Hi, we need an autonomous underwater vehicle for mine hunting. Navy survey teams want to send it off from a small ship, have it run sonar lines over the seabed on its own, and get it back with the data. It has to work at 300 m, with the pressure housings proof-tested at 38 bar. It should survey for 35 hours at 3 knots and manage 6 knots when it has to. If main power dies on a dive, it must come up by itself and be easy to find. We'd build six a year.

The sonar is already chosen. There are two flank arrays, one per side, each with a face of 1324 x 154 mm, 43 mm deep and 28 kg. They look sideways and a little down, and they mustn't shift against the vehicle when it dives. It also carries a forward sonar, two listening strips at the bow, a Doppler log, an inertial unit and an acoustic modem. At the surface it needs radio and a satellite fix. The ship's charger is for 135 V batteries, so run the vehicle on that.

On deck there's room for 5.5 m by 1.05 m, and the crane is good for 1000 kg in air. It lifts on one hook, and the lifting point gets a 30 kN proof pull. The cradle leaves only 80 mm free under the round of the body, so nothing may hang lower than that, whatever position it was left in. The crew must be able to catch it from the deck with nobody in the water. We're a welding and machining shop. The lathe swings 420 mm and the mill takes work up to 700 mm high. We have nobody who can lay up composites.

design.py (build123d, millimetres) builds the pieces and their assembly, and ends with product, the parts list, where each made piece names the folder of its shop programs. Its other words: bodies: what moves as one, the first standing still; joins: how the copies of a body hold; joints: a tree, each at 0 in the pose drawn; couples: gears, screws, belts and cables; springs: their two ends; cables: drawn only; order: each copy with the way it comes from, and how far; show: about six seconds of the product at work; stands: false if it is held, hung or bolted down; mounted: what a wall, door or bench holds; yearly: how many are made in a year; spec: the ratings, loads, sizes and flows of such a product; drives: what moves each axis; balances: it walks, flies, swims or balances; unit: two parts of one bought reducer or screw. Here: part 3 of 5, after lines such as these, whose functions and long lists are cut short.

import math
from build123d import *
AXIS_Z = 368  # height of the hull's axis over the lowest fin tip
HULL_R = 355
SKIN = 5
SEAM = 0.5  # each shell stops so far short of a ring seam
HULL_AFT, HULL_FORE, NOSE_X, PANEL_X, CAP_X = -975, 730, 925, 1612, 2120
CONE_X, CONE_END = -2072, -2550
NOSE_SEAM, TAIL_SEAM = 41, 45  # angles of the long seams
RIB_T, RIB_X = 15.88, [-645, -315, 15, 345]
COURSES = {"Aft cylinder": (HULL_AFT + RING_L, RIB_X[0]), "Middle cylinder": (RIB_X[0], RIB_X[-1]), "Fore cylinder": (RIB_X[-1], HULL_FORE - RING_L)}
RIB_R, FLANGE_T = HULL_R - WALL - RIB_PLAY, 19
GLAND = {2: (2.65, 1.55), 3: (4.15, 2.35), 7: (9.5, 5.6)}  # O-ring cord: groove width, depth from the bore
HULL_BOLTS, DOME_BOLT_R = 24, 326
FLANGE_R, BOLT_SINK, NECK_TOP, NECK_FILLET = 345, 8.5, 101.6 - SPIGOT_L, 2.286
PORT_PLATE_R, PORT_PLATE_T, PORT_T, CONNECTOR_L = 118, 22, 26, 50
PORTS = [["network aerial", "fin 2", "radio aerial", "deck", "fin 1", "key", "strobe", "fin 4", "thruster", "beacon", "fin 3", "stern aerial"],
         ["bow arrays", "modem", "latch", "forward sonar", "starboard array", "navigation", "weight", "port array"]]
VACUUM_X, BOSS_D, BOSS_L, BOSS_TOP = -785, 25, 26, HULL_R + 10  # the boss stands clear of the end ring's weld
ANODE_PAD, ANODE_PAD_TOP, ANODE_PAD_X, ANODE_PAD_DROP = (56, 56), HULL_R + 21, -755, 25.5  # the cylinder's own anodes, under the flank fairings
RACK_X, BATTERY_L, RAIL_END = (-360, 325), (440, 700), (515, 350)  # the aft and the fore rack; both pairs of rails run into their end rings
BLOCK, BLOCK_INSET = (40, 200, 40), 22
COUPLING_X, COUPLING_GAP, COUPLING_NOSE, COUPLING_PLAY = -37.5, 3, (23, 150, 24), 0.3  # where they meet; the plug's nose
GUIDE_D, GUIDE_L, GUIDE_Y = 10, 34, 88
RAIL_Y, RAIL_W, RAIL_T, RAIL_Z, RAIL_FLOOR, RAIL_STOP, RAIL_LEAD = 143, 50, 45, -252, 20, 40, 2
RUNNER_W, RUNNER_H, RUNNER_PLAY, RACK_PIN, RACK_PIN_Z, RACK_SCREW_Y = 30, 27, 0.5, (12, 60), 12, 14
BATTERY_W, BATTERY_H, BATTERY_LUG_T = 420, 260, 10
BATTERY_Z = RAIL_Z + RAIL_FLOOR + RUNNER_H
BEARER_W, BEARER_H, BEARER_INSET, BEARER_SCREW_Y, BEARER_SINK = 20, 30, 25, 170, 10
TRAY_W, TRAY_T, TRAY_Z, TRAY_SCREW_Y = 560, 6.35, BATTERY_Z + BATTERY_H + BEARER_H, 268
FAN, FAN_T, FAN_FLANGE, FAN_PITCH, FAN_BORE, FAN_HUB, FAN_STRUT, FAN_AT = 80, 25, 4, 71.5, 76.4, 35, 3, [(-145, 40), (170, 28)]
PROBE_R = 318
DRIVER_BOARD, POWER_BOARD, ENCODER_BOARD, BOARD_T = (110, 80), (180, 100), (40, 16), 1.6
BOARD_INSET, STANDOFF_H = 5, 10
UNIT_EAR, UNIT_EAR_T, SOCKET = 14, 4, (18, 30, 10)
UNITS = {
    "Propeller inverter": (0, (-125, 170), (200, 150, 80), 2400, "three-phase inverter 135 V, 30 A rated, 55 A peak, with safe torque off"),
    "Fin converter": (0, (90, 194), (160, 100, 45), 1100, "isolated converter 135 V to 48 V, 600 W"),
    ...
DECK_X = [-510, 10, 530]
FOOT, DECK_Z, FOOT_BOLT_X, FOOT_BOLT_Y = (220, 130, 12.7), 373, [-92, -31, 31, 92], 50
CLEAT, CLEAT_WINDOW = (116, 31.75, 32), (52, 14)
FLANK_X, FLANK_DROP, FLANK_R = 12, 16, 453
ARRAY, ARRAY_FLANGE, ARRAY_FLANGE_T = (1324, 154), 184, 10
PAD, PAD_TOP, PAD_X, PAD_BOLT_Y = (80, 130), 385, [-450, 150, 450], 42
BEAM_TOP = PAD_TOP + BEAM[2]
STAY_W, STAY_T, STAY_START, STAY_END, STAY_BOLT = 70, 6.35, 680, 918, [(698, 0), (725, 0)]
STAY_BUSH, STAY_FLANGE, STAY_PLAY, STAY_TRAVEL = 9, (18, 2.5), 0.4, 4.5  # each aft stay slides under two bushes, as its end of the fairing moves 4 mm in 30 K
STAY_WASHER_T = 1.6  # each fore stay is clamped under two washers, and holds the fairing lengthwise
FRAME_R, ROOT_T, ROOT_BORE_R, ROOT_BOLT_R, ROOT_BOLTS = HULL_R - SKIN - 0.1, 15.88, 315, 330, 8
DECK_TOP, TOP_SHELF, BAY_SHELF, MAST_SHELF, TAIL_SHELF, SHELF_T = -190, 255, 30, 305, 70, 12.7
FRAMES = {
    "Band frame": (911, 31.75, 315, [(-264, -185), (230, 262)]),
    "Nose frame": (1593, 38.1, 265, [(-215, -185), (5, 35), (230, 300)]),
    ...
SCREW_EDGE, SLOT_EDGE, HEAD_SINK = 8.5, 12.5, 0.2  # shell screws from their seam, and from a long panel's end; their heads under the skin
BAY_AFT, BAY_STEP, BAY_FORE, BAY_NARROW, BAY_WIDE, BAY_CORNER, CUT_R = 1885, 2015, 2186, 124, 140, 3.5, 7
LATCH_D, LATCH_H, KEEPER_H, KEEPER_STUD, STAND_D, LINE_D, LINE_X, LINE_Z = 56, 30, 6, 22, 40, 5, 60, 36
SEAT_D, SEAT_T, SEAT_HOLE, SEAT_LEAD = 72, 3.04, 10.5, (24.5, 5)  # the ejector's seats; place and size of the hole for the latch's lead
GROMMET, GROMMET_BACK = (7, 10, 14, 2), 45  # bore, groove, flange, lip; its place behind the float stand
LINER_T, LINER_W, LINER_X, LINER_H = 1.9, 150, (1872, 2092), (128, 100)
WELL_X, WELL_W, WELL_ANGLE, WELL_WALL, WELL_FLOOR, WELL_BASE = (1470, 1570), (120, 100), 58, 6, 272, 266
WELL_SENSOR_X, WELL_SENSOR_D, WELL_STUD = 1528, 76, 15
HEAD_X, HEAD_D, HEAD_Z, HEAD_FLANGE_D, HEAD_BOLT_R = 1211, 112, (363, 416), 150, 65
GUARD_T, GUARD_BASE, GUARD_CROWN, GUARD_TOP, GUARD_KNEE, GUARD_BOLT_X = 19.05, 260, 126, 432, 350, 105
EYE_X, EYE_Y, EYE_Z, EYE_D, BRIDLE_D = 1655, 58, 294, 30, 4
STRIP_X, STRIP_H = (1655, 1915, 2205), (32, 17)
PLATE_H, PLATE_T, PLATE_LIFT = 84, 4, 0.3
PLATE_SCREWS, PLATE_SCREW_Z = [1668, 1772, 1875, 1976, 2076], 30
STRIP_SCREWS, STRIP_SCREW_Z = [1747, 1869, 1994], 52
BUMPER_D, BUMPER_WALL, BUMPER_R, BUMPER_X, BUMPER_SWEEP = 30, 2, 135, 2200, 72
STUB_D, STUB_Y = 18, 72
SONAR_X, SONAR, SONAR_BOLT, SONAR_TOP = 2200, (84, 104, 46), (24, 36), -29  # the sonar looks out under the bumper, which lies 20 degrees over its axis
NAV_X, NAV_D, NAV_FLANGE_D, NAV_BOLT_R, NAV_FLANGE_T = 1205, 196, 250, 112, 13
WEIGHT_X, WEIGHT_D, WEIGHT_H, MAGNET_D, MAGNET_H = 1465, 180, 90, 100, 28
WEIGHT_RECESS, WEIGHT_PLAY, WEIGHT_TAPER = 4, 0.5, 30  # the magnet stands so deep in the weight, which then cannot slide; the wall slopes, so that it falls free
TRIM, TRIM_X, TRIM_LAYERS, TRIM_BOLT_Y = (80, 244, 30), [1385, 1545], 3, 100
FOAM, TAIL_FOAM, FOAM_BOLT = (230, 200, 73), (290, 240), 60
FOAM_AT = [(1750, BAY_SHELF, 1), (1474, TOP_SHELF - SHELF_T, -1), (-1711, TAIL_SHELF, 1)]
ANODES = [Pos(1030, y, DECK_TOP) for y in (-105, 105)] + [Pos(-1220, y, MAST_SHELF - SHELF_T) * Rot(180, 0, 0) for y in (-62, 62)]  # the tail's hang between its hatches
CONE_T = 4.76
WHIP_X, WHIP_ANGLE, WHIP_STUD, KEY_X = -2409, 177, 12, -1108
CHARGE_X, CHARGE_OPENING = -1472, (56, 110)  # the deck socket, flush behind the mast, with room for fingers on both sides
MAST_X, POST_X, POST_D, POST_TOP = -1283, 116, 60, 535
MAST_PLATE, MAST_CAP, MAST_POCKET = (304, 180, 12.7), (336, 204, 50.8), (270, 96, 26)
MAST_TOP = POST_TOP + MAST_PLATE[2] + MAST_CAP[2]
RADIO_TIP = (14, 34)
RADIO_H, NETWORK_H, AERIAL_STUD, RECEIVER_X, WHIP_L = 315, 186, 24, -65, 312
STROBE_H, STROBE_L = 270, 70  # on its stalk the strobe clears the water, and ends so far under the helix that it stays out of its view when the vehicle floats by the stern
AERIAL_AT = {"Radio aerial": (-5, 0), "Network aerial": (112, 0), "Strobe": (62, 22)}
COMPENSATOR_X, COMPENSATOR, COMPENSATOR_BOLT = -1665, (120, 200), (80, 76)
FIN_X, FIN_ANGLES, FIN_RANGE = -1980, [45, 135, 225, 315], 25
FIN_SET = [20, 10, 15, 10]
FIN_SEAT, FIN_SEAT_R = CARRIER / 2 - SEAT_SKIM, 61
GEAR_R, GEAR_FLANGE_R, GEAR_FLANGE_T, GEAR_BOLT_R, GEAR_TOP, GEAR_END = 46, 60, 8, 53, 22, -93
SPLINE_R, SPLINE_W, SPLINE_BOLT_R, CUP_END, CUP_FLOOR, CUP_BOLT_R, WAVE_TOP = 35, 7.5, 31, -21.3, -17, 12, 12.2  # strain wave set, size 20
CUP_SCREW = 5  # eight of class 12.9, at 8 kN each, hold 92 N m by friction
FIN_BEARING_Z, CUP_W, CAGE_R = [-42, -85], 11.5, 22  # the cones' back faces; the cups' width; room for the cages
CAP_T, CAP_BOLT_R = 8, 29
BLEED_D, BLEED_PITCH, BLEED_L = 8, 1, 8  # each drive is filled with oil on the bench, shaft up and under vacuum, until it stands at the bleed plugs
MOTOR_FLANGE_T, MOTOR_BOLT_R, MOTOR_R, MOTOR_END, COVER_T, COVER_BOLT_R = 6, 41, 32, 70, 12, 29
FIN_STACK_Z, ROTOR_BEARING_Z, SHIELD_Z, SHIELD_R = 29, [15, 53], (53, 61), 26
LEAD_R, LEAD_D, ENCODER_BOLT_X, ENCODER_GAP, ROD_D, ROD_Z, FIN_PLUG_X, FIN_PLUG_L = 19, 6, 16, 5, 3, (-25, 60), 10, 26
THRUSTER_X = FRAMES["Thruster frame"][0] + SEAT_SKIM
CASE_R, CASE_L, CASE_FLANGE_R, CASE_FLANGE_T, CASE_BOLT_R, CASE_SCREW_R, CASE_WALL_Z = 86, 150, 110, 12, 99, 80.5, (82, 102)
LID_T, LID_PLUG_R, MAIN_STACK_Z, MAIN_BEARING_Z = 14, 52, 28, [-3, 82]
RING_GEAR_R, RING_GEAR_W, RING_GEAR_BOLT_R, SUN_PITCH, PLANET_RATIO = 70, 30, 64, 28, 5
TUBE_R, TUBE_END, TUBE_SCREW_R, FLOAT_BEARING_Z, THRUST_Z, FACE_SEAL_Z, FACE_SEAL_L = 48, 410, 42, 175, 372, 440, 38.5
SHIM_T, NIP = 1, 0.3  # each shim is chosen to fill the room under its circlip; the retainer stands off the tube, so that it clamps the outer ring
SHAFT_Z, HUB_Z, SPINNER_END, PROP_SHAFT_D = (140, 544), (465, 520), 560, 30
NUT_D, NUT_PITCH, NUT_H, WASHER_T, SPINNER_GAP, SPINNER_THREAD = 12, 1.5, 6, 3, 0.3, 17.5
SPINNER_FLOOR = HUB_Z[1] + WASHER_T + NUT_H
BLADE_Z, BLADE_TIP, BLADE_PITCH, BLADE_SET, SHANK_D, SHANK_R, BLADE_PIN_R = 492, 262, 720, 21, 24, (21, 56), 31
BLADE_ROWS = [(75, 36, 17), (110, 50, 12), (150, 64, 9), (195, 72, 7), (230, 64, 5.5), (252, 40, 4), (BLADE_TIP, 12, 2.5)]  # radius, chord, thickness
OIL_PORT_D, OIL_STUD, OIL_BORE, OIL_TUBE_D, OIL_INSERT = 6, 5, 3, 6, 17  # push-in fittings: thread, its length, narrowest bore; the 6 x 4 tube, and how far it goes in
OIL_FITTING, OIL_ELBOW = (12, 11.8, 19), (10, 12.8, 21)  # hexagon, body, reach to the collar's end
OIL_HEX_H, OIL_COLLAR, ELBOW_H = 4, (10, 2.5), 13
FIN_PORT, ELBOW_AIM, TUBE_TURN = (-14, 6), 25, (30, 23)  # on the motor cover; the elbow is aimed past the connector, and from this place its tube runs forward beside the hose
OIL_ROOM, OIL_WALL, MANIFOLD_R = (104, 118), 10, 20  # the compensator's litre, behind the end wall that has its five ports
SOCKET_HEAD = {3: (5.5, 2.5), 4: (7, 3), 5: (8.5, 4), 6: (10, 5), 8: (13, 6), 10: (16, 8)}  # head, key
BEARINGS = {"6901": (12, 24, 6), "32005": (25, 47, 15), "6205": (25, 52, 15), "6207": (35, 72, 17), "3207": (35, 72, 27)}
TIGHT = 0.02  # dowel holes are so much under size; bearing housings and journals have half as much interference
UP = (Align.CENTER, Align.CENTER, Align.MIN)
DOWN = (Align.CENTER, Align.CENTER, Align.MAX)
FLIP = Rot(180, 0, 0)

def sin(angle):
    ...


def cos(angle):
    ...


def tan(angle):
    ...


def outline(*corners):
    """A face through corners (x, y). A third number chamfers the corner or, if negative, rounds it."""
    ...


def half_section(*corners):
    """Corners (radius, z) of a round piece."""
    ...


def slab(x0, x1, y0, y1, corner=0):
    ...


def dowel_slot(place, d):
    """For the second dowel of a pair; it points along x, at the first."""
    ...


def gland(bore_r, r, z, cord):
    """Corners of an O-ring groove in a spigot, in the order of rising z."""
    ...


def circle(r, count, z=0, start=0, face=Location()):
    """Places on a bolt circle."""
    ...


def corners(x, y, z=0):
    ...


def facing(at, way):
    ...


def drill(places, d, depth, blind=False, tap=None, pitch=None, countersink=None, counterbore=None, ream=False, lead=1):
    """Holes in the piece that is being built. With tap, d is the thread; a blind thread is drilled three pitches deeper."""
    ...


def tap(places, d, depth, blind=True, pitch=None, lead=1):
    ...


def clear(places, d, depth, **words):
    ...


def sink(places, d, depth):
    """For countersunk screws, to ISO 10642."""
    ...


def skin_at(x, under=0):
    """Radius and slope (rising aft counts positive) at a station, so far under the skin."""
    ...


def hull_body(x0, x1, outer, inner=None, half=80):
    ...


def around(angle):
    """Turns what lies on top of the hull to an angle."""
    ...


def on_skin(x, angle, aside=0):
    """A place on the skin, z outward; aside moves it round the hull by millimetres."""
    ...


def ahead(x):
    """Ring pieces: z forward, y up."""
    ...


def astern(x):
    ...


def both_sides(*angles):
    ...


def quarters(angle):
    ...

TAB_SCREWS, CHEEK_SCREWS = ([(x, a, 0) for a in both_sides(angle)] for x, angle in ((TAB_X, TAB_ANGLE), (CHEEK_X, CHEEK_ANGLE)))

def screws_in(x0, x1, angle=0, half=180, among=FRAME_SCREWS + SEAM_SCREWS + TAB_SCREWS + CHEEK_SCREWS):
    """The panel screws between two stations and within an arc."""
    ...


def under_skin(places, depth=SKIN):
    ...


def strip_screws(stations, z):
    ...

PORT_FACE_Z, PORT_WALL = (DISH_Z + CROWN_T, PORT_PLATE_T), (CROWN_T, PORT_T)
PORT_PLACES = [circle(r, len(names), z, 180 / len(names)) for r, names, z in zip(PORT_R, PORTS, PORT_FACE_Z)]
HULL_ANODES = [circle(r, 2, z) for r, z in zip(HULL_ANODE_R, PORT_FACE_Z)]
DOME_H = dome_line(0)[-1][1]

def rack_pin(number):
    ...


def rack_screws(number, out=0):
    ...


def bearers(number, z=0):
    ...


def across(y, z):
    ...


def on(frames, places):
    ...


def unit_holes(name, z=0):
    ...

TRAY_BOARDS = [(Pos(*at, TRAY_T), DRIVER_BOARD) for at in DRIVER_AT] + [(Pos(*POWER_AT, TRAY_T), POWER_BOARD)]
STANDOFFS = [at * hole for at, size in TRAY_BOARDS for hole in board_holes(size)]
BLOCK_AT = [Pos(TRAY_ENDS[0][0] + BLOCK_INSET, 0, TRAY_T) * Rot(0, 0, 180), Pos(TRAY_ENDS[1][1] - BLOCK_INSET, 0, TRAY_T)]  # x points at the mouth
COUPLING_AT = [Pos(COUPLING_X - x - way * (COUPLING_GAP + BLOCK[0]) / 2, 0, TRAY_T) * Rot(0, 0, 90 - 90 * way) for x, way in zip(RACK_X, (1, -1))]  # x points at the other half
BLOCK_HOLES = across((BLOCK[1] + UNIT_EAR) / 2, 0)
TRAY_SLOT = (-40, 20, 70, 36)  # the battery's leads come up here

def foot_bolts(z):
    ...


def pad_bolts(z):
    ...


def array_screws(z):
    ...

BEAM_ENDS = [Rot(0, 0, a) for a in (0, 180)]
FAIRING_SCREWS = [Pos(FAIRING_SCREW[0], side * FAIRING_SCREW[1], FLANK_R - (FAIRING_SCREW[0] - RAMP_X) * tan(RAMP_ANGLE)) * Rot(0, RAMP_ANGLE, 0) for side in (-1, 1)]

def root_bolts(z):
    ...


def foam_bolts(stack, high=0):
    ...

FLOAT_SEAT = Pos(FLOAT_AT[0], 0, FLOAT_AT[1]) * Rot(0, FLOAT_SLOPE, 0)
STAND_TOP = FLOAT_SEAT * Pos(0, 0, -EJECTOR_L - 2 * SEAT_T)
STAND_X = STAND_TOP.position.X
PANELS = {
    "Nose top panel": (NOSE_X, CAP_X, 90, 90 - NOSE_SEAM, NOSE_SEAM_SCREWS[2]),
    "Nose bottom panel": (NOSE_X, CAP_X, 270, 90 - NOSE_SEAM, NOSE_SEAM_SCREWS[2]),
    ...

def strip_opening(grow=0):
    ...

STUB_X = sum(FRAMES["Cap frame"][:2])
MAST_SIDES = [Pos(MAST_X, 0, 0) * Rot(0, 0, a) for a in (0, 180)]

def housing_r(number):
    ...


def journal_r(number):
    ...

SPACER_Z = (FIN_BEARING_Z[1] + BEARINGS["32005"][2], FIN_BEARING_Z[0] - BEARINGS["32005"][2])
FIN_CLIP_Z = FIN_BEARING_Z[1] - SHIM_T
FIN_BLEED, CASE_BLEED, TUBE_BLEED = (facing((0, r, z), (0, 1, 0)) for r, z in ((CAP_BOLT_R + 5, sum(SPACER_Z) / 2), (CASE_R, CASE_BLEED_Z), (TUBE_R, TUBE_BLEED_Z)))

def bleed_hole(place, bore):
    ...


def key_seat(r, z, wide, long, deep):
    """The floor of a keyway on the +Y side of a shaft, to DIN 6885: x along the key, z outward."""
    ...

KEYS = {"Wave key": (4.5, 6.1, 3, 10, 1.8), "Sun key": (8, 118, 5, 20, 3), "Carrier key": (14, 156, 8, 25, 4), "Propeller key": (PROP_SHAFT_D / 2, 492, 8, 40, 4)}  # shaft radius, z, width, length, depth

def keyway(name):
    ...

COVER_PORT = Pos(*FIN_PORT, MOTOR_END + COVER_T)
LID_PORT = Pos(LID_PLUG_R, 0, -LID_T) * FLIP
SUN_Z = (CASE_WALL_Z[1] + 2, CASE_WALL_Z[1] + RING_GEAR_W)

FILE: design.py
def make_shaft_tube():
    bore, start, flange, seat = RING_GEAR_R + 0.02, CASE_L - 11, CASE_L + 12, FLOAT_BEARING_Z + BEARINGS["6207"][2] + 1
    r, race = bore - 0.04, housing_r("3207")
    with BuildPart() as tube:
        revolve(half_section((56, start), (r, start, 1), *gland(bore, r, CASE_L - 5, 3), (r, CASE_L), (CASE_R, CASE_L, 0.3), (CASE_R, flange, 1), (TUBE_R + 14, flange), (TUBE_R, flange + 24), (TUBE_R, TUBE_END, 0.5),
                             (race, TUBE_END, 1), (race, THRUST_Z), (31, THRUST_Z), (31, seat), (race, seat), (race, start + 8, 1), (56, start + 8)), Axis.Z)
        clear(circle(CASE_SCREW_R, 8, flange), 5, 12)
        tap(circle(TUBE_SCREW_R, 6, TUBE_END), 5, 13)
        bleed_hole(TUBE_BLEED, 31)
    return tube.part


THRUST_END = THRUST_Z + BEARINGS["3207"][2]
CLIP_Z = THRUST_END + SHIM_T


def make_seal_retainer():
    r, end = housing_r("3207") - 0.02, HUB_Z[0] - 5
    with BuildPart() as retainer:
        revolve(half_section((30, THRUST_END), (r, THRUST_END, 0.5), *gland(housing_r("3207"), r, TUBE_END - 4.5, 2), (r, TUBE_END + NIP), (TUBE_R, TUBE_END + NIP, 0.3), (TUBE_R, TUBE_END + 10, 0.5), (35, TUBE_END + 10), (35, end, 2),
                             (18.5, end), (18.5, FACE_SEAL_Z + 10), (26, FACE_SEAL_Z + 10), (26, FACE_SEAL_Z, 1), (30, FACE_SEAL_Z)), Axis.Z)
        clear(circle(TUBE_SCREW_R, 6, TUBE_END + 10), 5, 10 - NIP)
    return retainer.part


def make_propeller_shaft():
    r, collar, neck = PROP_SHAFT_D / 2 - 0.01, FLOAT_BEARING_Z + BEARINGS["6207"][2], HUB_Z[1] - 2
    big = journal_r("3207")
    with BuildPart() as shaft:
        revolve(half_section((0, SHAFT_Z[0]), (13.985, SHAFT_Z[0], 1), (13.985, FLOAT_BEARING_Z - 3), (big, FLOAT_BEARING_Z - 3, 1), (big, collar), (21, collar, 0.5), (21, THRUST_Z, 0.5), (big, THRUST_Z),
                             (big, CLIP_Z), (16.5, CLIP_Z), (16.5, CLIP_Z + 1.6), (big, CLIP_Z + 1.6), (big, HUB_Z[0], 0.5), (r, HUB_Z[0]), (r, neck, 1),
                             (NUT_D / 2 - 1.15, neck), (NUT_D / 2 - 1.15, neck + 4.15), (NUT_D / 2, neck + 4.15), (NUT_D / 2, SHAFT_Z[1], 1.1), (0, SHAFT_Z[1])), Axis.Z)  # the thread, with its relief
        tap([Pos(0, 0, SHAFT_Z[0]) * FLIP], 8, 16)
        keyway("Carrier key")
        keyway("Propeller key")
    return shaft.part


def cone_r(z):
    """The tail cone's line, carried on over hub and spinner."""
    return skin_at(THRUSTER_X - z)[0]


BLADE_SEATS = [Rot(0, 0, a) * Pos(0, 0, BLADE_Z) for a in (0, 180)]
SOCKET_FLOOR = SHANK_R[0] - 0.5
HUB_PINS = circle(BLADE_PIN_R, 2, HUB_Z[1])


def make_propeller_hub():
    r, (start, end) = PROP_SHAFT_D / 2, HUB_Z
    with BuildPart() as hub:
        revolve(half_section((r, start, 0.5), (cone_r(start), start, 0.5), (cone_r(end), end), (r, end, 0.5)), Axis.Z)
        extrude(Pos(0, 0, start) * slab(-4, 4, 0, r + 3.3), end - start, mode=Mode.SUBTRACT)  # keyway to DIN 6885
        with Locations(*[seat * Pos(SOCKET_FLOOR, 0, 0) * Rot(0, 90, 0) for seat in BLADE_SEATS]):
            Cylinder(SHANK_D / 2 + 0.15, cone_r(start), align=UP, mode=Mode.SUBTRACT)
        drill(HUB_PINS, 6 - TIGHT, 48, blind=True, ream=True)
    return hub.part


def make_spinner():  # it is jammed on the thin nut with a strap wrench, and locks it for going astern
    start, floor = HUB_Z[1] + SPINNER_GAP, SPINNER_FLOOR
    with BuildPart() as spinner:
        revolve(half_section((26, start), (cone_r(start), start), (cone_r(SPINNER_END), SPINNER_END, -30), (0, SPINNER_END), (0, floor), (26, floor)), Axis.Z)
        tap([Pos(0, 0, floor) * FLIP], NUT_D, SPINNER_THREAD, pitch=NUT_PITCH)
    return spinner.part


def blade_twist(r):
    return math.degrees(math.atan(BLADE_PITCH / (2 * math.pi * r)))


BLADE_LIE = 35  # the blade is modelled turned back by so much, as it lies in its die


def blade_section(r, chord, thick):
    plane = Plane((r, 0, 0), x_dir=(0, cos(blade_twist(r) - BLADE_LIE), sin(blade_twist(r) - BLADE_LIE)), z_dir=(1, 0, 0))
    return Face(Wire([Edge.make_ellipse(chord / 2, thick / 2, plane)]))


def blade_casting():
    root = Face(Wire([Edge.make_ellipse(SHANK_D / 2, SHANK_D / 2, Plane((SHANK_R[1], 0, 0), x_dir=(0, cos(blade_twist(75) - BLADE_LIE), sin(blade_twist(75) - BLADE_LIE)), z_dir=(1, 0, 0)))]))
    with BuildPart() as blade:
        loft([root] + [blade_section(*row) for row in BLADE_ROWS])
        extrude(root, SHANK_R[1] - SHANK_R[0], dir=(-1, 0, 0))
    return blade.part


def make_propeller_blade():
    with BuildPart() as blade:
        add(blade_casting())
        drill([Rot(-BLADE_LIE, 0, 0) * Pos(BLADE_PIN_R, 0, SHANK_D / 2)], 6 + TIGHT, SHANK_D, ream=True)
    return blade.part



def turned(*points):
    with BuildPart() as piece:
        revolve(half_section(*points), Axis.Z)
    return piece.part


def sleeve(bore, outside, high, edge=0, z=0):
    return turned((bore / 2, z, edge * bool(bore)), (outside / 2, z, edge), (outside / 2, z + high, edge), (bore / 2, z + high, edge * bool(bore)))


def hexagon(flats, z0, z1, mode=Mode.ADD):
    extrude(Pos(0, 0, z0) * outline(*[(flats / 2 / cos(30) * cos(60 * k), flats / 2 / cos(30) * sin(60 * k)) for k in range(6)]), z1 - z0, mode=mode)


def make_grommet():
    bore, groove, flange = (d / 2 for d in GROMMET[:3])
    low, high = -GROMMET[3], LINER_T + GROMMET[3]
    return turned((bore, low, 0.5), (flange, low, -1), (flange, 0), (groove + 0.05, 0), (groove + 0.05, LINER_T), (flange, LINER_T), (flange, high, -1), (bore, high, 0.5))


def make_lead_bush():
    return sleeve(LEAD_D - 2, LEAD_D - 0.05, SHIELD_Z[1] - SHIELD_Z[0], 0.3)


def make_fan_frame():
    with BuildPart() as frame_:
        with BuildSketch(Plane.XY, Plane.XY.offset(FAN_T - FAN_FLANGE)):
            RectangleRounded(FAN, FAN, 3.5)
        extrude(amount=FAN_FLANGE)
        Cylinder(FAN / 2 - 0.2, FAN_T, align=UP)
        Hole(FAN_BORE / 2)
        Cylinder(FAN_HUB / 2, FAN_STRUT, align=UP)
        with PolarLocations(FAN / 3, 4):
            Box(FAN / 3 - 1, 4.2, FAN_STRUT, align=UP)
        drill(corners(FAN_PITCH / 2, FAN_PITCH / 2, FAN_T), 4.3, FAN_T)
    return frame_.part


def make_fan_rotor():
    low, high = FAN_STRUT + 0.4, FAN_T - 0.5
    with BuildPart() as rotor:
        with Locations(*circle(FAN / 3, 7, (low + high) / 2, 0, Rot(45, 0, 0))):
            Box(FAN / 3, high - low, 1.2)
        Cylinder(FAN_BORE / 2 - 1, FAN_T, align=UP, mode=Mode.INTERSECT)
        add(sleeve(0, FAN_HUB, high - low, 1, low))
    return rotor.part


def make_screw(name):
    standard, size = SCREWS[name][0].split()
    d, long = (int(n) for n in size[1:].split("x"))
    head, key = SOCKET_HEAD[d]
    tip = [(0, -long), (d / 2, -long, d / 10)]
    with BuildPart() as screw:
        if standard == "ISO4762":
            revolve(half_section(*tip, (d / 2, 0), (head / 2, 0), (head / 2, d, d / 10), (0, d)), Axis.Z)
            hexagon(key, 0.45 * d, d, Mode.SUBTRACT)
        elif standard == "ISO10642":
            revolve(half_section(*tip, (d / 2, -0.62 * d), (1.12 * d, 0), (0, 0)), Axis.Z)
            hexagon(0.6 * d, -0.4 * d, 0, Mode.SUBTRACT)
        elif standard == "ISO7380":
            revolve(half_section(*tip, (d / 2, 0), (0.95 * d, 0), (0.95 * d, 0.55 * d, -0.45 * d), (0, 0.55 * d)), Axis.Z)
            hexagon(0.625 * d, 0.15 * d, d, Mode.SUBTRACT)
        elif standard == "ISO4017":
            revolve(half_section(*tip, (d / 2, 0), (0, 0)), Axis.Z)
            hexagon(head, 0, 0.66 * d)
        else:
            revolve(half_section(*tip, (d / 2, 0), (0, 0)), Axis.Z)
            hexagon(d / 2, -0.4 * d, 0, Mode.SUBTRACT)
    return screw.part

def make_dowel(name):
    d, long = DOWELS[name][0]
    return sleeve(0, d, long, d / 10)


def make_bearing_ring(number, outer):
    bore, outside, wide = BEARINGS[number]
    parting = bore + 0.32 * (outside - bore)
    return sleeve(parting + 0.6, outside, wide, 0.3) if outer else sleeve(bore, parting, wide, 0.3)


def make_taper_ring(outer):
    """The cup, or the cone with its rollers and cage; z runs from the cone's back face."""
    bore, outside, wide = (size / half for size, half in zip(BEARINGS["32005"], (2, 2, 1)))
    race = lambda z: CAGE_R - (z - wide + CUP_W) * tan(16)
    if outer:
        return turned((CAGE_R, wide - CUP_W), (outside, wide - CUP_W, 0.3), (outside, wide, 0.3), (race(wide), wide))
    return turned((bore, 0, 0.3), (17.5, 0), (17.5, 1.5), (CAGE_R - 0.3, 1.5), (CAGE_R - 0.3, wide - CUP_W), (race(wide - 0.5) - 0.3, wide - 0.5), (15, wide - 0.5), (15, wide), (bore, wide, 0.3))


def make_o_ring(name):
    """As it lies in its groove."""
    bore_r, cord, _ = O_RINGS[name]
    with BuildPart() as ring:
        Torus(bore_r - GLAND[cord][1] + cord / 2, cord / 2)
    return ring.part


def make_circlip(groove, outside, thick):
    with BuildPart() as clip:
        add(sleeve(groove, outside, thick))
        Box(outside, 3, 2 * outside, align=(Align.MIN, Align.CENTER, Align.CENTER), mode=Mode.SUBTRACT)
    return clip.part


def make_key(name):
    _, _, wide, long, _ = KEYS[name]
    with BuildPart() as key:
        extrude(slab(-long / 2, long / 2, -wide / 2, wide / 2, wide / 2), min(wide, 7))
    return key.part


def make_nut(d, flats, high):
    with BuildPart() as nut:
        hexagon(flats, 0, high)
        Hole(d / 2)
    return nut.part


def make_standoff():
    with BuildPart() as standoff:
        hexagon(5.5, 0, STANDOFF_H)
        Cylinder(1.5, 6, align=DOWN)
        tap([Pos(0, 0, STANDOFF_H)], 3, 6.5)
    return standoff.part


def make_stator(outside, stack, gap, _, windings):
    rim, inner = 0.02 * outside + 0.6, gap / 2 + 1.3
    with BuildPart() as stator:
        add(sleeve(2 * inner, outside - 2 * rim, stack + 2 * windings, 1, -windings))
        with PolarLocations(outside / 2, 18):  # between the coils
            Box(outside - gap, outside / 60, 4 * stack, mode=Mode.SUBTRACT)
        add(sleeve(gap, outside, stack, 0.3))
    return stator.part


def make_rotor(_, stack, gap, bore, __):
    with BuildPart() as rotor:
        add(sleeve(bore, gap - 1.2, stack + 4, 0, -2))
        with PolarLocations(gap / 2, 20):  # between the magnets
            Box((gap - bore) / 2, gap / 70, 4 * stack, mode=Mode.SUBTRACT)
    return rotor.part


def make_circular_spline():
    with BuildPart() as ring:
        add(sleeve(50.9, 2 * SPLINE_R, SPLINE_W, 0.5))
        drill(circle(SPLINE_BOLT_R, 12, SPLINE_W), 3.5, SPLINE_W)
    return ring.part


def make_flexspline():
    with BuildPart() as cup:
        revolve(half_section((8, CUP_END, 0.3), (16, CUP_END), (16, CUP_END + 0.3), (25, CUP_END + 0.3, 2), (25.2, SPLINE_W), (24.3, SPLINE_W), (24.3, CUP_END + 1, 1.8), (16, CUP_END + 1), (16, CUP_FLOOR), (8, CUP_FLOOR)), Axis.Z)
        clear(circle(CUP_BOLT_R, 8, CUP_FLOOR, 22.5), CUP_SCREW, CUP_FLOOR - CUP_END, lead=0.2)
    return cup.part


def hub_keyway(name, z0, z1):
    r, _, wide, _, deep = KEYS[name]
    extrude(Pos(0, 0, z0) * slab(-wide / 2, wide / 2, 0, r - deep + min(wide, 7) + 0.2), z1 - z0, mode=Mode.SUBTRACT)


WAVE_SCREWS = [facing((4.5 * x, 4.5 * y, 9.85), (x, y, 0)) for x, y in ((1, 0), (0, -1))]


def make_wave_generator():
    with BuildPart() as plug:
        revolve(half_section((4.5, 0, 0.3), (24.1, 0, 0.5), (24.1, SPLINE_W - 0.3), (10.45, SPLINE_W - 0.3), (10.45, WAVE_TOP), (4.5, WAVE_TOP, 0.3)), Axis.Z)
        hub_keyway("Wave key", 0, WAVE_TOP)
        tap(under_skin(WAVE_SCREWS, -5.95), 3, 5.95, blind=False)
    return plug.part


def make_ring_gear():
    with BuildPart() as ring:
        add(sleeve((PLANET_RATIO - 1) * SUN_PITCH + 0.4, 2 * RING_GEAR_R, RING_GEAR_W, 0.5, CASE_WALL_Z[1]))
        clear(circle(RING_GEAR_BOLT_R, 8, SUN_Z[1]), 5, RING_GEAR_W)
    return ring.part


def make_sun_gear():
    with BuildPart() as sun:
        add(sleeve(16, SUN_PITCH - 0.4, SUN_Z[1] - SUN_Z[0], 0.4, SUN_Z[0]))
        hub_keyway("Sun key", *SUN_Z)
    return sun.part


CARRIER_FACE = Pos(0, 0, SUN_Z[1] + 0.4) * FLIP


def make_planet_carrier():  # its hub is blind, and a screw draws the hub's floor onto the shaft's end
    start, end = CARRIER_FACE.position.Z, FLOAT_BEARING_Z - 3.5
    with BuildPart() as carrier:
        revolve(half_section((0, start), (52, start), (52, start + 10, 1), (24, start + 10), (24, end, 1), (14, end, 0.5), (14, SHAFT_Z[0]), (0, SHAFT_Z[0])), Axis.Z)
        sink([CARRIER_FACE], 8, SHAFT_Z[0] - start)
        with Locations(*circle(PLANET_RATIO * SUN_PITCH / 4, 3, SUN_Z[0])):
            Cylinder((PLANET_RATIO - 2) * SUN_PITCH / 4 - 0.2, SUN_Z[1] - SUN_Z[0], align=UP)
            Cylinder(8, start - SUN_Z[0], align=UP)
        hub_keyway("Carrier key", SHAFT_Z[0], end)
    return carrier.part


def make_shaft_seal():
    return turned((20, 0, 0.5), (20, 7, 0.5), (18, 7), (18, 2), (14.6, 2), (14.6, 6.6), (12.5, 5), (14, 2), (12.5, 0.6), (14, 0))


def make_plug(d, flats, long, stud):
    """A wet connector or fitting: thread, hexagon and moulded boot."""
    with BuildPart() as plug:
        revolve(half_section((0, -stud), (d / 2, -stud, 1), (d / 2, 0), (flats / 2 - 1, 0), (flats / 2 - 1, 0.7 * long), (flats / 4, long), (0, long)), Axis.Z)
        hexagon(flats, 0, 0.25 * long)
    return plug.part


def make_screw_plug():
    with BuildPart() as plug:
        revolve(half_section((0, -12), (6, -12, 1), (6, 0), (8.5, 0), (8.5, 3, 0.5), (0, 3)), Axis.Z)
        hexagon(6, -4, 3, Mode.SUBTRACT)
    return plug.part


def make_bleed_plug():
    with BuildPart() as plug:
        revolve(half_section((0, -BLEED_L), (BLEED_D / 2, -BLEED_L, 0.5), (BLEED_D / 2, 0), (0, 0)), Axis.Z)
        hexagon(BLEED_D / 2, -BLEED_L / 2, 0, Mode.SUBTRACT)
    return plug.part


def tube_socket(mouth):
    """The collar of a push-in fitting, and the room for its tube."""
    d, high = OIL_COLLAR
    with Locations(mouth):
        Cylinder(d / 2, high, align=DOWN)
        Cylinder(OIL_TUBE_D / 2 + 0.1, OIL_INSERT, align=DOWN, mode=Mode.SUBTRACT)


FITTING_MOUTH, ELBOW_MOUTH = Pos(0, 0, OIL_FITTING[2]), facing((OIL_ELBOW[2], 0, ELBOW_H), (1, 0, 0))


def make_oil_fitting():
    flats, body, reach = OIL_FITTING
    with BuildPart() as fitting:
        add(studded(OIL_PORT_D, OIL_STUD, (body / 2, 0), (body / 2, reach - OIL_COLLAR[1], 0.6)))
        hexagon(flats, 0, OIL_HEX_H)
        Hole(OIL_BORE / 2)
        tube_socket(FITTING_MOUTH)
    return fitting.part


def make_oil_elbow():  # its body swivels, and keeps its aim while the stud is screwed in
    flats, body, reach = OIL_ELBOW
    with BuildPart() as elbow:
        add(studded(OIL_PORT_D, OIL_STUD, (flats / 2 - 1, 0), (flats / 2 - 1, ELBOW_H)))
        hexagon(flats, 0, OIL_HEX_H)
        with Locations(ELBOW_MOUTH * Pos(0, 0, -reach)):
            add(turned((0, -body / 2), (body / 2, -body / 2, -body / 4), (body / 2, reach - OIL_COLLAR[1], 0.6), (0, reach - OIL_COLLAR[1])))
            Cylinder(OIL_BORE / 2, 2 * reach, align=UP, mode=Mode.SUBTRACT)
        drill([Pos(0, 0, -OIL_STUD) * FLIP], OIL_BORE, OIL_STUD + ELBOW_H + OIL_BORE / 2, blind=True)
        tube_socket(ELBOW_MOUTH)
    return elbow.part


def make_eye_bolt():
    with BuildPart() as eye:  # DIN 580 M12
        revolve(half_section((0, -20.5), (6, -20.5, 1), (6, 0), (EYE_D / 2, 0), (EYE_D / 2, 4.5), (3.4, 10), (0, 10)), Axis.Z)
        with Locations(Location((0, 0, 26), (0, 90, 0))):
            Torus(21, 6)
    return eye.part


def rails(number, z):
    return [place * Rot(0, 0, 180 * (1 - number)) for place in across(RAIL_Y, z)]


def make_battery(number):
    length, width, high, runners = BATTERY_L[number], BATTERY_W, BATTERY_H, rails(number, RAIL_Z - BATTERY_Z)
    with BuildPart() as battery:
        Box(length, width, high, align=UP)
        chamfer(battery.edges().filter_by(Axis.X), 12)
        for runner in runners:
            extrude(runner * Pos(0, 0, RAIL_FLOOR) * slab(-length / 2, RAIL_END[number], -RUNNER_W / 2, RUNNER_W / 2), RUNNER_H)
            extrude(runner * slab(RAIL_END[number], RAIL_END[number] + BATTERY_LUG_T, -RAIL_W / 2, RAIL_W / 2), RAIL_FLOOR + RUNNER_H)
        with Locations((*TRAY_SLOT[:2], high)):
            Box(60, 30, 18, align=UP)  # power and monitoring socket
        clear(on(runners, rack_screws(number, BATTERY_LUG_T)), 8, BATTERY_LUG_T)
        drill(on(runners, [rack_pin(number) * Pos(0, 0, -RAIL_STOP)]), RACK_PIN[0] + 0.3, RACK_PIN[1] - RAIL_STOP + 3, blind=True, countersink=RACK_PIN[0] + 4)
        tap(bearer_screws(number, high), 6, 14)
    return battery.part


def bearer_screws(number, z):
    return on(bearers(number), across(BEARER_SCREW_Y, z))


def unit_sockets(name):
    """The keyed sockets: supply, then load or data."""
    length, _, high = UNITS[name][2]
    return [Pos(side * (length / 2 - SOCKET[0] / 2 - 3), 0, high + SOCKET[2]) for side in (1, -1)]


def make_unit(name):
    length, width, high = UNITS[name][2]
    with BuildPart() as unit:
        Box(length, width, high, align=UP)
        Box(length + 2 * UNIT_EAR, width, UNIT_EAR_T, align=UP)
        if width > 80:  # cooling ribs
            with Locations((0, 0, high)):
                with GridLocations(0, 16, 1, width // 16 - 1):
                    Box(length - 3 * SOCKET[0], 8, 8, align=DOWN, mode=Mode.SUBTRACT)
        with Locations(*unit_sockets(name)):
            Box(*SOCKET, align=DOWN)
        clear(unit_holes(name, UNIT_EAR_T), 5, UNIT_EAR_T)
    return unit.part


def make_harness_block():
    with BuildPart() as block:
        Box(*BLOCK, align=UP)
        Box(BLOCK[0], BLOCK[1] + 2 * UNIT_EAR, UNIT_EAR_T, align=UP)
        clear(raised(BLOCK_HOLES, UNIT_EAR_T), 5, UNIT_EAR_T)
    return block.part


GUIDES = [facing((BLOCK[0] / 2, side * GUIDE_Y, BLOCK[2] / 2), (1, 0, 0)) for side in (-1, 1)]


def make_rack_plug():
    with BuildPart() as plug:
        add(make_harness_block())
        with Locations((BLOCK[0] / 2, 0, BLOCK[2] / 2)):
            Box(*COUPLING_NOSE, align=(Align.MIN, Align.CENTER, Align.CENTER))
        add([place * turned((0, 0), (GUIDE_D / 2, 0), (GUIDE_D / 2, GUIDE_L - 9), (1.5, GUIDE_L), (0, GUIDE_L)) for place in GUIDES])
    return plug.part


def make_rack_socket():
    long, wide, high = COUPLING_NOSE
    with BuildPart() as half:
        add(make_harness_block())
        with Locations((BLOCK[0] / 2, 0, BLOCK[2] / 2)):
            Box(long, wide + 2 * COUPLING_PLAY, high + 2 * COUPLING_PLAY, align=(Align.MAX, Align.CENTER, Align.CENTER), mode=Mode.SUBTRACT)
        drill(GUIDES, GUIDE_D + COUPLING_PLAY, GUIDE_L, blind=True, countersink=GUIDE_D + 4)
    return half.part


def make_leak_probe():
    with BuildPart() as probe:
        Box(30, 26, 8, align=UP)
        clear([Pos(0, 0, 8)], 4, 8)
    return probe.part


def make_sonar_array():
    with BuildPart() as array:
        with BuildSketch(Plane.XY.offset(BEAM_TOP)):
            RectangleRounded(*ARRAY, CUT_R)
        extrude(amount=FLANK_R - BEAM_TOP)
        with Locations((0, 0, BEAM_TOP)):
            Box(ARRAY[0], ARRAY_FLANGE, ARRAY_FLANGE_T, align=UP)
        clear(array_screws(BEAM_TOP + ARRAY_FLANGE_T), 6, ARRAY_FLANGE_T)
    return array.part


def make_bow_array():
    with BuildPart() as array:
        add(hull_body(STRIP_X[0] - 5, STRIP_X[2] + 5, -PLATE_LIFT - PLATE_T, SKIN, 30))
        extrude(strip_opening(), HULL_R, mode=Mode.INTERSECT)
        with BuildPart():
            add(hull_body(STRIP_X[0] - 10, 2090, SKIN, SKIN + 16, 35))
            extrude(slab(PANEL_X, CAP_X, -STRIP_SCREW_Z - 8, STRIP_SCREW_Z + 8), HULL_R, mode=Mode.INTERSECT)
        tap(under_skin(strip_screws(STRIP_SCREWS, STRIP_SCREW_Z)), 5, 16, blind=False)
        tap(under_skin(strip_screws(PLATE_SCREWS, PLATE_SCREW_Z)), 4, 16, blind=False)
    return array.part


def make_modem_body():
    with BuildPart() as body:
        revolve(half_section((0, 0), (HEAD_FLANGE_D / 2, 0), (HEAD_FLANGE_D / 2, 10), (HEAD_D / 2, 10), (HEAD_D / 2, HEAD_Z[0] - TOP_SHELF), (0, HEAD_Z[0] - TOP_SHELF)), Axis.Z)
        clear(circle(HEAD_BOLT_R, 4, 10, 45), 6, 10)
    return body.part


def make_modem_head():
    return turned((0, 0), (HEAD_D / 2, 0), (HEAD_D / 2, HEAD_Z[1] - HEAD_Z[0], -10), (0, HEAD_Z[1] - HEAD_Z[0]))


NAV_DOWELS = circle(NAV_BOLT_R, 2, NAV_FLANGE_T, 22.5)  # in both units the first stands in a hole, the second in a slot


def nav_housing(high, edge):
    return half_section((0, 0), (NAV_FLANGE_D / 2, 0), (NAV_FLANGE_D / 2, NAV_FLANGE_T), (NAV_D / 2, NAV_FLANGE_T), (NAV_D / 2, high, edge), (0, high))


def make_inertial_unit():
    with BuildPart() as unit:
        revolve(nav_housing(250, 8), Axis.Z)
        clear(circle(NAV_BOLT_R, 4, NAV_FLANGE_T, 45), 8, NAV_FLANGE_T)
        drill(NAV_DOWELS[:1], 8.02, NAV_FLANGE_T)
        extrude(dowel_slot(NAV_DOWELS[1], 8), -NAV_FLANGE_T, mode=Mode.SUBTRACT)
    return unit.part


def make_velocity_log():
    with BuildPart() as log:
        revolve(nav_housing(112, 6), Axis.Z)
        with Locations(*[place * Rot(0, 25, 0) for place in circle(50, 4, 118, 45)]):  # four beams
            Cylinder(33, 34, align=DOWN)
        clear(circle(NAV_BOLT_R, 4, NAV_FLANGE_T), 8, NAV_FLANGE_T)
        first, second = (Rot(0, 0, -45) * place for place in NAV_DOWELS)
        drill([first], 8.02, NAV_FLANGE_T)
        extrude(dowel_slot(second, 8), -NAV_FLANGE_T, mode=Mode.SUBTRACT)
    return log.part


def make_forward_sonar():
    with BuildPart() as sonar:
        extrude(outline((-SONAR[0] / 2, -SONAR[1] / 2), (SONAR[0] / 2, -SONAR[1] / 2, -25), (SONAR[0] / 2, SONAR[1] / 2, -25), (-SONAR[0] / 2, SONAR[1] / 2)), -SONAR[2])
        tap(corners(*SONAR_BOLT), 5, 10)
    return sonar.part


def make_weight_magnet():
    with BuildPart() as magnet:
        Cylinder(MAGNET_D / 2, MAGNET_H, align=DOWN)
        tap([Location()], 10, 16)
    return magnet.part


MANIFOLD = facing((-COMPENSATOR[1] / 2, 0, COMPENSATOR[0] / 2 + 4), (-1, 0, 0))
MANIFOLD_PORTS = [Pos(0, -MANIFOLD_R * cos(a), -MANIFOLD_R * sin(a)) * MANIFOLD for a in FIN_ANGLES] + [MANIFOLD]  # one for each fin, and the thruster's in the middle


def make_compensator():
    d, length = COMPENSATOR
    with BuildPart() as compensator:
        with Locations((0, 0, d / 2 + 4)):
            Cylinder(d / 2, length, rotation=(0, 90, 0))
        Box(2 * COMPENSATOR_BOLT[0] + 20, 2 * COMPENSATOR_BOLT[1] + 20, 8, align=UP)
        clear(corners(*COMPENSATOR_BOLT, 8), 6, 8)
        with Locations(MANIFOLD * Pos(0, 0, -OIL_WALL)):
            Cylinder(OIL_ROOM[0] / 2, OIL_ROOM[1], align=DOWN, mode=Mode.SUBTRACT)
        tap(MANIFOLD_PORTS, OIL_PORT_D, OIL_WALL, blind=False)
    return compensator.part


def studded(d, stud, *corners_):
    """A round unit that stands on a threaded stud."""
    return turned((0, -stud), (d / 2, -stud, 0.8), (d / 2, 0), *corners_, (0, corners_[-1][1]))


def make_wet_connector():
    return make_plug(16, 22, CONNECTOR_L, PORT_T)


def make_charge_socket():
    return make_plug(16, 24, 30, SHELF_T)


def make_actuator_connector():
    return make_plug(12, 17, FIN_PLUG_L, COVER_T - 3)


def make_depth_sensor():
    return make_plug(16, 27, 70, 14)


def make_relief_valve():
    return make_plug(16, 24, 30, 14)


def make_radio_aerial():
    d, long = RADIO_TIP
    return studded(12, AERIAL_STUD, (11, 0), (11, 40, 3), (6.5, 46), (6.5, 190), (5, 196), (5, RADIO_H - long - 4), (d / 2, RADIO_H - long), (d / 2, RADIO_H, -5))


def make_network_aerial():
    return studded(12, AERIAL_STUD, (13, 0), (13, 62, 5), (6, 72), (6, NETWORK_H, -4))


def make_strobe():
    foot = STROBE_H - STROBE_L
    return studded(12, AERIAL_STUD, (14, 0), (14, 20, 3), (8, 26), (8, foot - 6), (14, foot), (14, STROBE_H, -10))


def make_satellite_receiver():
    return studded(8, 10, (30, 0), (30, 24, -8))


def make_stern_aerial():
    return studded(10, WHIP_STUD, (8, 0), (8, 20, 2), (3.5, 24), (3.5, WHIP_L, -2))


def make_key_switch():
    return studded(12, SHELF_T, (11, 0), (11, 54, 1), (6, 54), (6, 64, 1))


def make_well_sensor():
    return studded(12, WELL_STUD, (WELL_SENSOR_D / 2, 0), (WELL_SENSOR_D / 2, 38, -8))


def make_anode():
    return studded(8, 12, (25, 0), (25, 30, -6))


def make_float_latch():
    return studded(8, 14, (LATCH_D / 2, 0), (LATCH_D / 2, LATCH_H, 1))


def make_float_keeper():
    return studded(10, KEEPER_STUD, (LATCH_D / 2, 0), (LATCH_D / 2, KEEPER_H, 1))


# Where the copies stand, in the hull's coordinates

def levels(*heights):
    return [Pos(0, 0, z) for z in heights]


def raised(places, z):
    return on(places, levels(z))


HULL = Pos(0, 0, AXIS_Z)
HERE = [Location()]
ENDS = [astern(HULL_AFT), ahead(HULL_FORE)]
FORE_DOME = ENDS[1] * Pos(0, 0, NECK_TOP + DOME_H) * FLIP
PORT_FRAMES = [ENDS[0], FORE_DOME * FLIP]  # the connector plate lies on the wet side, so that the sea presses it onto its dome
CONNECTORS = {name: frame_ * place for frame_, names, places in zip(PORT_FRAMES, PORTS, PORT_PLACES) for name, place in zip(names, places)}
CONNECTOR_KINDS = {"Power connector": ["deck", "thruster"], "Coaxial connector": [name for name in CONNECTORS if "aerial" in name]}
CONNECTOR_KINDS["Wet connector"] = [name for name in CONNECTORS if not any(name in names for names in CONNECTOR_KINDS.values())]
MIDDLES = [Pos(x, 0, 0) for x in RACK_X]
RIBS = [astern(x + RIB_T / 2) for x in RIB_X[:2]] + [ahead(x - RIB_T / 2) for x in RIB_X[2:]]  # each with its probe toward the nearer end
RAILS = [on([middle], rails(number, RAIL_Z)) for number, middle in enumerate(MIDDLES)]
BATTERIES = raised(MIDDLES, BATTERY_Z)
BEARERS = [battery * place for number, battery in enumerate(BATTERIES) for place in bearers(number, BATTERY_H)]
TRAYS = raised(MIDDLES, TRAY_Z)
BOARDS = on(TRAYS[:1], raised([at for at, _ in TRAY_BOARDS], STANDOFF_H))
UNIT_AT = {name: TRAYS[number] * Pos(*at, TRAY_T) for name, (number, at, *_) in UNITS.items()}
BLOCKS, COUPLINGS = ([tray_ * place for tray_, place in zip(TRAYS, places)] for places in (BLOCK_AT, COUPLING_AT))
FANS = [tray_ * Pos(*at, TRAY_T) for tray_, at in zip(TRAYS, FAN_AT)]
PROBES = on(RIBS, [Pos(0, -PROBE_R, RIB_T)])
DECK = [Pos(x, 0, 0) for x in DECK_X]
FLANKS = [around(a) * Pos(FLANK_X, 0, 0) for a in both_sides(-FLANK_DROP)]
ARRAY_PADS = on(FLANKS, [Pos(x, 0, 0) for x in PAD_X])
ANODE_PADS = [around(a) * Pos(ANODE_PAD_X, 0, 0) for a in both_sides(-ANODE_PAD_DROP)]
ROOTS = raised(ENDS, FLANGE_T)
SIDES = [around(a) for a in both_sides(0)]
WELLS = [around(a) for a in both_sides(WELL_ANGLE)]
WELL_SENSORS = on(WELLS, [Pos(WELL_SENSOR_X, 0, WELL_FLOOR)])
POSTS = on(MAST_SIDES, [Pos(POST_X, 0, MAST_SHELF)])
MAST_HEAD = Pos(MAST_X, 0, POST_TOP)
FINS = [Pos(FIN_X, 0, 0) * around(a) * Pos(0, 0, FIN_SEAT) * FLIP for a in FIN_ANGLES]
FIN_SHAFTS = [fin * Rot(0, 0, angle) for fin, angle in zip(FINS, FIN_SET)]
FIN_BLADES = on(FIN_SHAFTS, [Pos(0, 0, FIN_SEAT) * Rot(-90, 0, 0)])
ENCODER_Z = SHIELD_Z[1] + ENCODER_GAP + BOARD_T
THRUSTER = [astern(THRUSTER_X)]
PROPELLER = [THRUSTER[0] * Rot(0, 0, BLADE_SET)]
UPRIGHT = Rot(90, 0, 0)

AT = {
    **{name: [ahead(aft)] for name, (aft, _) in COURSES.items()}, "End ring": ENDS, "Hull rib": RIBS,
    "Aft dome": ENDS[:1], "Dome flange": ENDS[1:], "Fore dome": [FORE_DOME], "Connector plate": PORT_FRAMES[1:],
    **{kind: [CONNECTORS[name] for name in names] for kind, names in CONNECTOR_KINDS.items()}, "Hull anode": [frame_ * place for frame_, places in zip(PORT_FRAMES, HULL_ANODES) for place in places],
    "Relief valve": raised(PORT_FRAMES[:1], PORT_FACE_Z[0]), "Depth sensor": raised(PORT_FRAMES[1:], PORT_FACE_Z[1]), **{name: [Pos(VACUUM_X, 0, BOSS_TOP)] for name in ("Vacuum boss", "Vacuum plug")},
    "Aft rail": RAILS[0], "Fore rail": RAILS[1], "Aft battery": BATTERIES[:1], "Fore battery": BATTERIES[1:], "Tray bearer": BEARERS, "Fan frame": FANS, "Fan rotor": FANS,
    "Power tray": TRAYS[:1], "Computer tray": TRAYS[1:], "Leak probe": PROBES, "Harness block": BLOCKS, "Rack plug": COUPLINGS[:1], "Rack socket": COUPLINGS[1:],
    "Standoff": on(TRAYS[:1], STANDOFFS), "Fin driver board": BOARDS[:-1], "Power board": BOARDS[-1:], **{name: [at] for name, at in UNIT_AT.items()},
    "Deck pad": DECK, "Hoop foot": raised(DECK[1:2], DECK_Z), "Cleat foot": raised(DECK[::2], DECK_Z), "Lifting hoop": raised(DECK[1:2], DECK_Z + 2),
    "Deck cleat": on(DECK[::2], [Pos(0, CLEAT[1] / 2, DECK_Z + FOOT[2]) * UPRIGHT]),
    "Anode pad": ANODE_PADS, "Flank anode": raised(ANODE_PADS, ANODE_PAD_TOP),
    "Array pad": ARRAY_PADS, "Array beam": FLANKS, "Sonar array": FLANKS, "Fairing stay": on(FLANKS, BEAM_ENDS), "Flank fairing": FLANKS,
    "Stay bush": on(on(FLANKS, BEAM_ENDS[1:]), [Pos(*at, BEAM_TOP) for at in STAY_BOLT]), "Stay washer": on(FLANKS, [Pos(*at, BEAM_TOP + STAY_T) for at in STAY_BOLT]),
    "Root frame": ROOTS, **{name: [ahead(x)] for name, (x, *_) in FRAMES.items()},
    "Nose stringer": [around(a) for a in quarters(NOSE_SEAM)], "Tail stringer": [around(a) for a in quarters(TAIL_SEAM)],
    "Bay tab": [on_skin(*screw) * Rot(0, 0, turn) for screw, turn in zip(TAB_SCREWS, (0, 180))],
    **{name: HERE for name in ("Nose deck", "Top shelf", "Bay shelf", "Mast shelf", "Tail shelf", "Bow plate", "Sonar plate", "Eye block", "Nose cap")},
    "Fin carrier": [Pos(FIN_X, 0, 0) * around(FIN_ANGLES[0])],
    **{name: SIDES if "side" in name else [around(angle)] for name, (_, _, angle, *_) in PANELS.items()},
    "Side plate": SIDES, "Bow array": SIDES, "Joint band": [ahead(HULL_FORE + SEAM)], "Tail cone": [ahead(CONE_END)],
    "Sensor well": WELLS, "Emergency pinger": WELL_SENSORS[:1], "Sound speed probe": WELL_SENSORS[1:], "Well nut": on(raised(WELL_SENSORS, WELL_BASE - WELL_FLOOR), [FLIP]),
    "Modem body": [Pos(HEAD_X, 0, TOP_SHELF)], "Modem head": [Pos(HEAD_X, 0, HEAD_Z[0])], "Head guard": [Pos(HEAD_X, GUARD_T / 2, 0) * UPRIGHT],
    "Nose eye": [Pos(EYE_X, side * EYE_Y, EYE_Z) for side in (-1, 1)],
    "Bumper": [Pos(BUMPER_X, 0, 0)], "Bumper stub": on([ahead(STUB_X)], circle(STUB_Y, 2)),
    "Bumper plug": [Pos(BUMPER_X, 0, 0) * Rot(0, 0, side * BUMPER_SWEEP) * facing((BUMPER_R, 0, 0), (0, side, 0)) for side in (-1, 1)],
    "Bay liner": levels(BAY_SHELF), "Grommet": [Pos(STAND_X - GROMMET_BACK, 0, BAY_SHELF)], "Float stand": [Pos(STAND_X, 0, BAY_SHELF + LINER_T)], "Recovery float": [FLOAT_SEAT],
    "Spring seat": [STAND_TOP, FLOAT_SEAT * Pos(0, 0, -SEAT_T)], **{name: raised([STAND_TOP], SEAT_T) for name in ("Float latch", "Ejector spring")}, "Float keeper": [FLOAT_SEAT * Pos(0, 0, -SEAT_T) * FLIP],
    "Inertial unit": [Pos(NAV_X, 0, DECK_TOP)], "Velocity log": [Pos(NAV_X, 0, DECK_TOP - SHELF_T) * FLIP], "Forward sonar": [Pos(SONAR_X, 0, SONAR_TOP)],
    "Weight magnet": [Pos(WEIGHT_X, 0, DECK_TOP - SHELF_T)], "Drop weight": [Pos(WEIGHT_X, 0, DECK_TOP - SHELF_T - MAGNET_H + WEIGHT_RECESS)],
    "Trim weight": [Pos(x, 0, DECK_TOP + layer * TRIM[2]) for layer in range(TRIM_LAYERS) for x in TRIM_X],
    **{name: [Pos(x, 0, z + way * layer * FOAM[2]) * Rot(90 - 90 * way, 0, 0) for x, z, way in stacks for layer in (0, 1)] for name, stacks in (("Foam block", FOAM_AT[:2]), ("Tail foam", FOAM_AT[2:]))},
    "Foam washer": [place for stack in range(len(FOAM_AT)) for place in foam_bolts(stack, 2 * FOAM[2])],
    "Anode": ANODES, "Compensator": [Pos(COMPENSATOR_X, 0, TAIL_SHELF - SHELF_T) * FLIP],
    "Key switch": [Pos(KEY_X, 0, MAST_SHELF)], "Charge socket": [Pos(CHARGE_X, 0, MAST_SHELF)],
    "Stern aerial": under_skin([on_skin(WHIP_X, WHIP_ANGLE)], SKIN - CONE_T), "Aerial nut": on(under_skin([on_skin(WHIP_X, WHIP_ANGLE)], SKIN + 0.35), [FLIP]),
    "Mast post": POSTS, "Mast skin": MAST_SIDES, "Mast plate": [MAST_HEAD], "Mast cap": raised([MAST_HEAD], MAST_PLATE[2]),
    "Satellite receiver": [MAST_HEAD * Pos(RECEIVER_X, 0, MAST_PLATE[2])], **{name: [Pos(MAST_X + x, y, MAST_TOP)] for name, (x, y) in AERIAL_AT.items()},
    **{name: FINS for name in ("Gear housing", "Seal cap", "Circular spline", "Wave generator", "Fin motor housing", "Fin rotor shaft", "End shield", "Fin motor cover")},
    "Fin shaft": FIN_SHAFTS, "Flexspline": FIN_SHAFTS, "Clamp ring": raised(FIN_SHAFTS, CUP_FLOOR), "Fin blade": FIN_BLADES,

    "Bearing spacer": raised(FINS, SPACER_Z[0]), "Fin shim": raised(FINS, FIN_CLIP_Z), "Fin circlip": raised(FINS, FIN_CLIP_Z - 1.2), "Fin seal": raised(FINS, GEAR_END - CAP_T),
    "Fin stator": raised(FINS, FIN_STACK_Z), "Fin rotor": raised(FINS, FIN_STACK_Z), "Wave key": on(FINS, [key_seat(*KEYS["Wave key"])]),
    "Lead bush": on(FINS, circle(LEAD_R, 2, SHIELD_Z[0], 90)),
    **{f"Fin bearing {ring} ring": on(FINS, [Pos(0, 0, FIN_BEARING_Z[0]) * FLIP, Pos(0, 0, FIN_BEARING_Z[1])]) for ring in ("inner", "outer")},
    "Encoder rod": raised(FINS, ROD_Z[0]), "Encoder magnet": raised(FINS, ROD_Z[1]), "Encoder spacer": on(FINS, circle(ENCODER_BOLT_X, 2, SHIELD_Z[1])),
    "Encoder board": on(raised(FINS, ENCODER_Z), [FLIP]), "Actuator connector": on(FINS, [Pos(FIN_PLUG_X, 0, MOTOR_END + COVER_T)]),
    **{name: THRUSTER for name in ("Thruster case", "Thruster lid", "Thruster rotor shaft", "Ring gear", "Sun gear", "Shaft tube", "Seal retainer")},
    **{name: PROPELLER for name in ("Planet carrier", "Propeller shaft", "Propeller hub", "Spinner")},
    "Thruster stator": raised(THRUSTER, MAIN_STACK_Z), "Thruster rotor": raised(THRUSTER, MAIN_STACK_Z), "Sun key": on(THRUSTER, [key_seat(*KEYS["Sun key"])]),
    "Thruster connector": on(THRUSTER, [Pos(0, -LID_PLUG_R, -LID_T) * FLIP]), "Oil plug": on(THRUSTER, [Pos(0, LID_PLUG_R, -LID_T) * FLIP]),
    **{name: on(PROPELLER, [key_seat(*KEYS[name])]) for name in ("Carrier key", "Propeller key")},
    "Bleed plug": on(FINS, [FIN_BLEED]) + on(THRUSTER, [CASE_BLEED, TUBE_BLEED]),
    "Thrust shim": raised(THRUSTER, THRUST_END), "Shaft circlip": raised(THRUSTER, CLIP_Z), "Face seal rotor": raised(THRUSTER, FACE_SEAL_Z - FACE_SEAL_L), "Face seal seat": raised(THRUSTER, FACE_SEAL_Z),
    "Propeller washer": raised(THRUSTER, HUB_Z[1]), "Propeller nut": raised(THRUSTER, HUB_Z[1] + WASHER_T), "Propeller blade": on(on(PROPELLER, BLADE_SEATS), [Rot(BLADE_LIE, 0, 0)]),
    "Oil elbow": on(FINS, [COVER_PORT * Rot(0, 0, ELBOW_AIM)]), "Oil fitting": on(THRUSTER, [LID_PORT]),
}
AT["Manifold fitting"] = on(AT["Compensator"], MANIFOLD_PORTS)


def panel_screws(x0, x1):
    return under_skin(screws_in(x0, x1), HEAD_SINK)


def screws_of(name):
    """The screws of each copy of a panel."""
    x0, x1, angle, half, _ = PANELS[name]
    return [place for k in range(len(AT[name])) for place in screws_in(x0, x1, angle + 180 * k, half)]


# Screws are of stainless steel A4-80, but for the reducers', which are class 12.9 and lie in oil. Those in the hull and the drives are set with thread locker;
# the wet ones are bedded in jointing compound, which keeps the sea out of their threads and does not craze the shells.
SCREWS = {
    "Dome bolt": ("ISO4762 M8x25", on(ENDS, circle(DOME_BOLT_R, HULL_BOLTS, FLANGE_T - BOLT_SINK))),
    "Root screw": ("ISO4762 M8x30", on(ROOTS, root_bolts(ROOT_T))),
    "Battery screw": ("ISO4762 M8x25", [screw for number in (0, 1) for screw in on(RAILS[number], rack_screws(number, BATTERY_LUG_T))]),
    "Bearer screw": ("ISO4762 M6x30", on(BEARERS, across(BEARER_SCREW_Y, BEARER_H - BEARER_SINK))),
    "Fan screw": ("ISO4762 M4x10", on(FANS, corners(FAN_PITCH / 2, FAN_PITCH / 2, FAN_FLANGE))),
    "Tray screw": ("ISO4017 M6x16", on(BEARERS, across(TRAY_SCREW_Y, BEARER_H + TRAY_T))),
    "Unit screw": ("ISO4762 M5x10", [at * hole for name, at in UNIT_AT.items() for hole in unit_holes(name, UNIT_EAR_T)]),
    "Block screw": ("ISO4762 M5x10", on([BLOCKS[0], *COUPLINGS, BLOCKS[1]], raised(BLOCK_HOLES, UNIT_EAR_T))),
    "Board screw": ("ISO4762 M3x6", raised(AT["Standoff"], STANDOFF_H + BOARD_T)),
    "Probe screw": ("ISO4762 M4x14", raised(PROBES, 8)),
    "Foot bolt": ("ISO4017 M8x25", on(DECK, foot_bolts(DECK_Z + FOOT[2]))),
    "Beam screw": ("ISO4762 M10x30", on(ARRAY_PADS, pad_bolts(BEAM_TOP - 11))),
    "Array screw": ("ISO4762 M6x20", on(FLANKS, array_screws(BEAM_TOP + ARRAY_FLANGE_T))),
    "Stay screw": ("ISO4762 M6x20", raised(AT["Stay bush"], STAY_T + STAY_PLAY + STAY_FLANGE[1]) + raised(AT["Stay washer"], STAY_WASHER_T)),
    "Fairing screw": ("ISO10642 M5x10", under_skin(on(AT["Fairing stay"], FAIRING_SCREWS), HEAD_SINK)),
    "Band screw": ("ISO10642 M5x16", panel_screws(HULL_FORE, NOSE_X)),
    "Nose screw": ("ISO10642 M5x16", panel_screws(NOSE_X, CAP_X)),
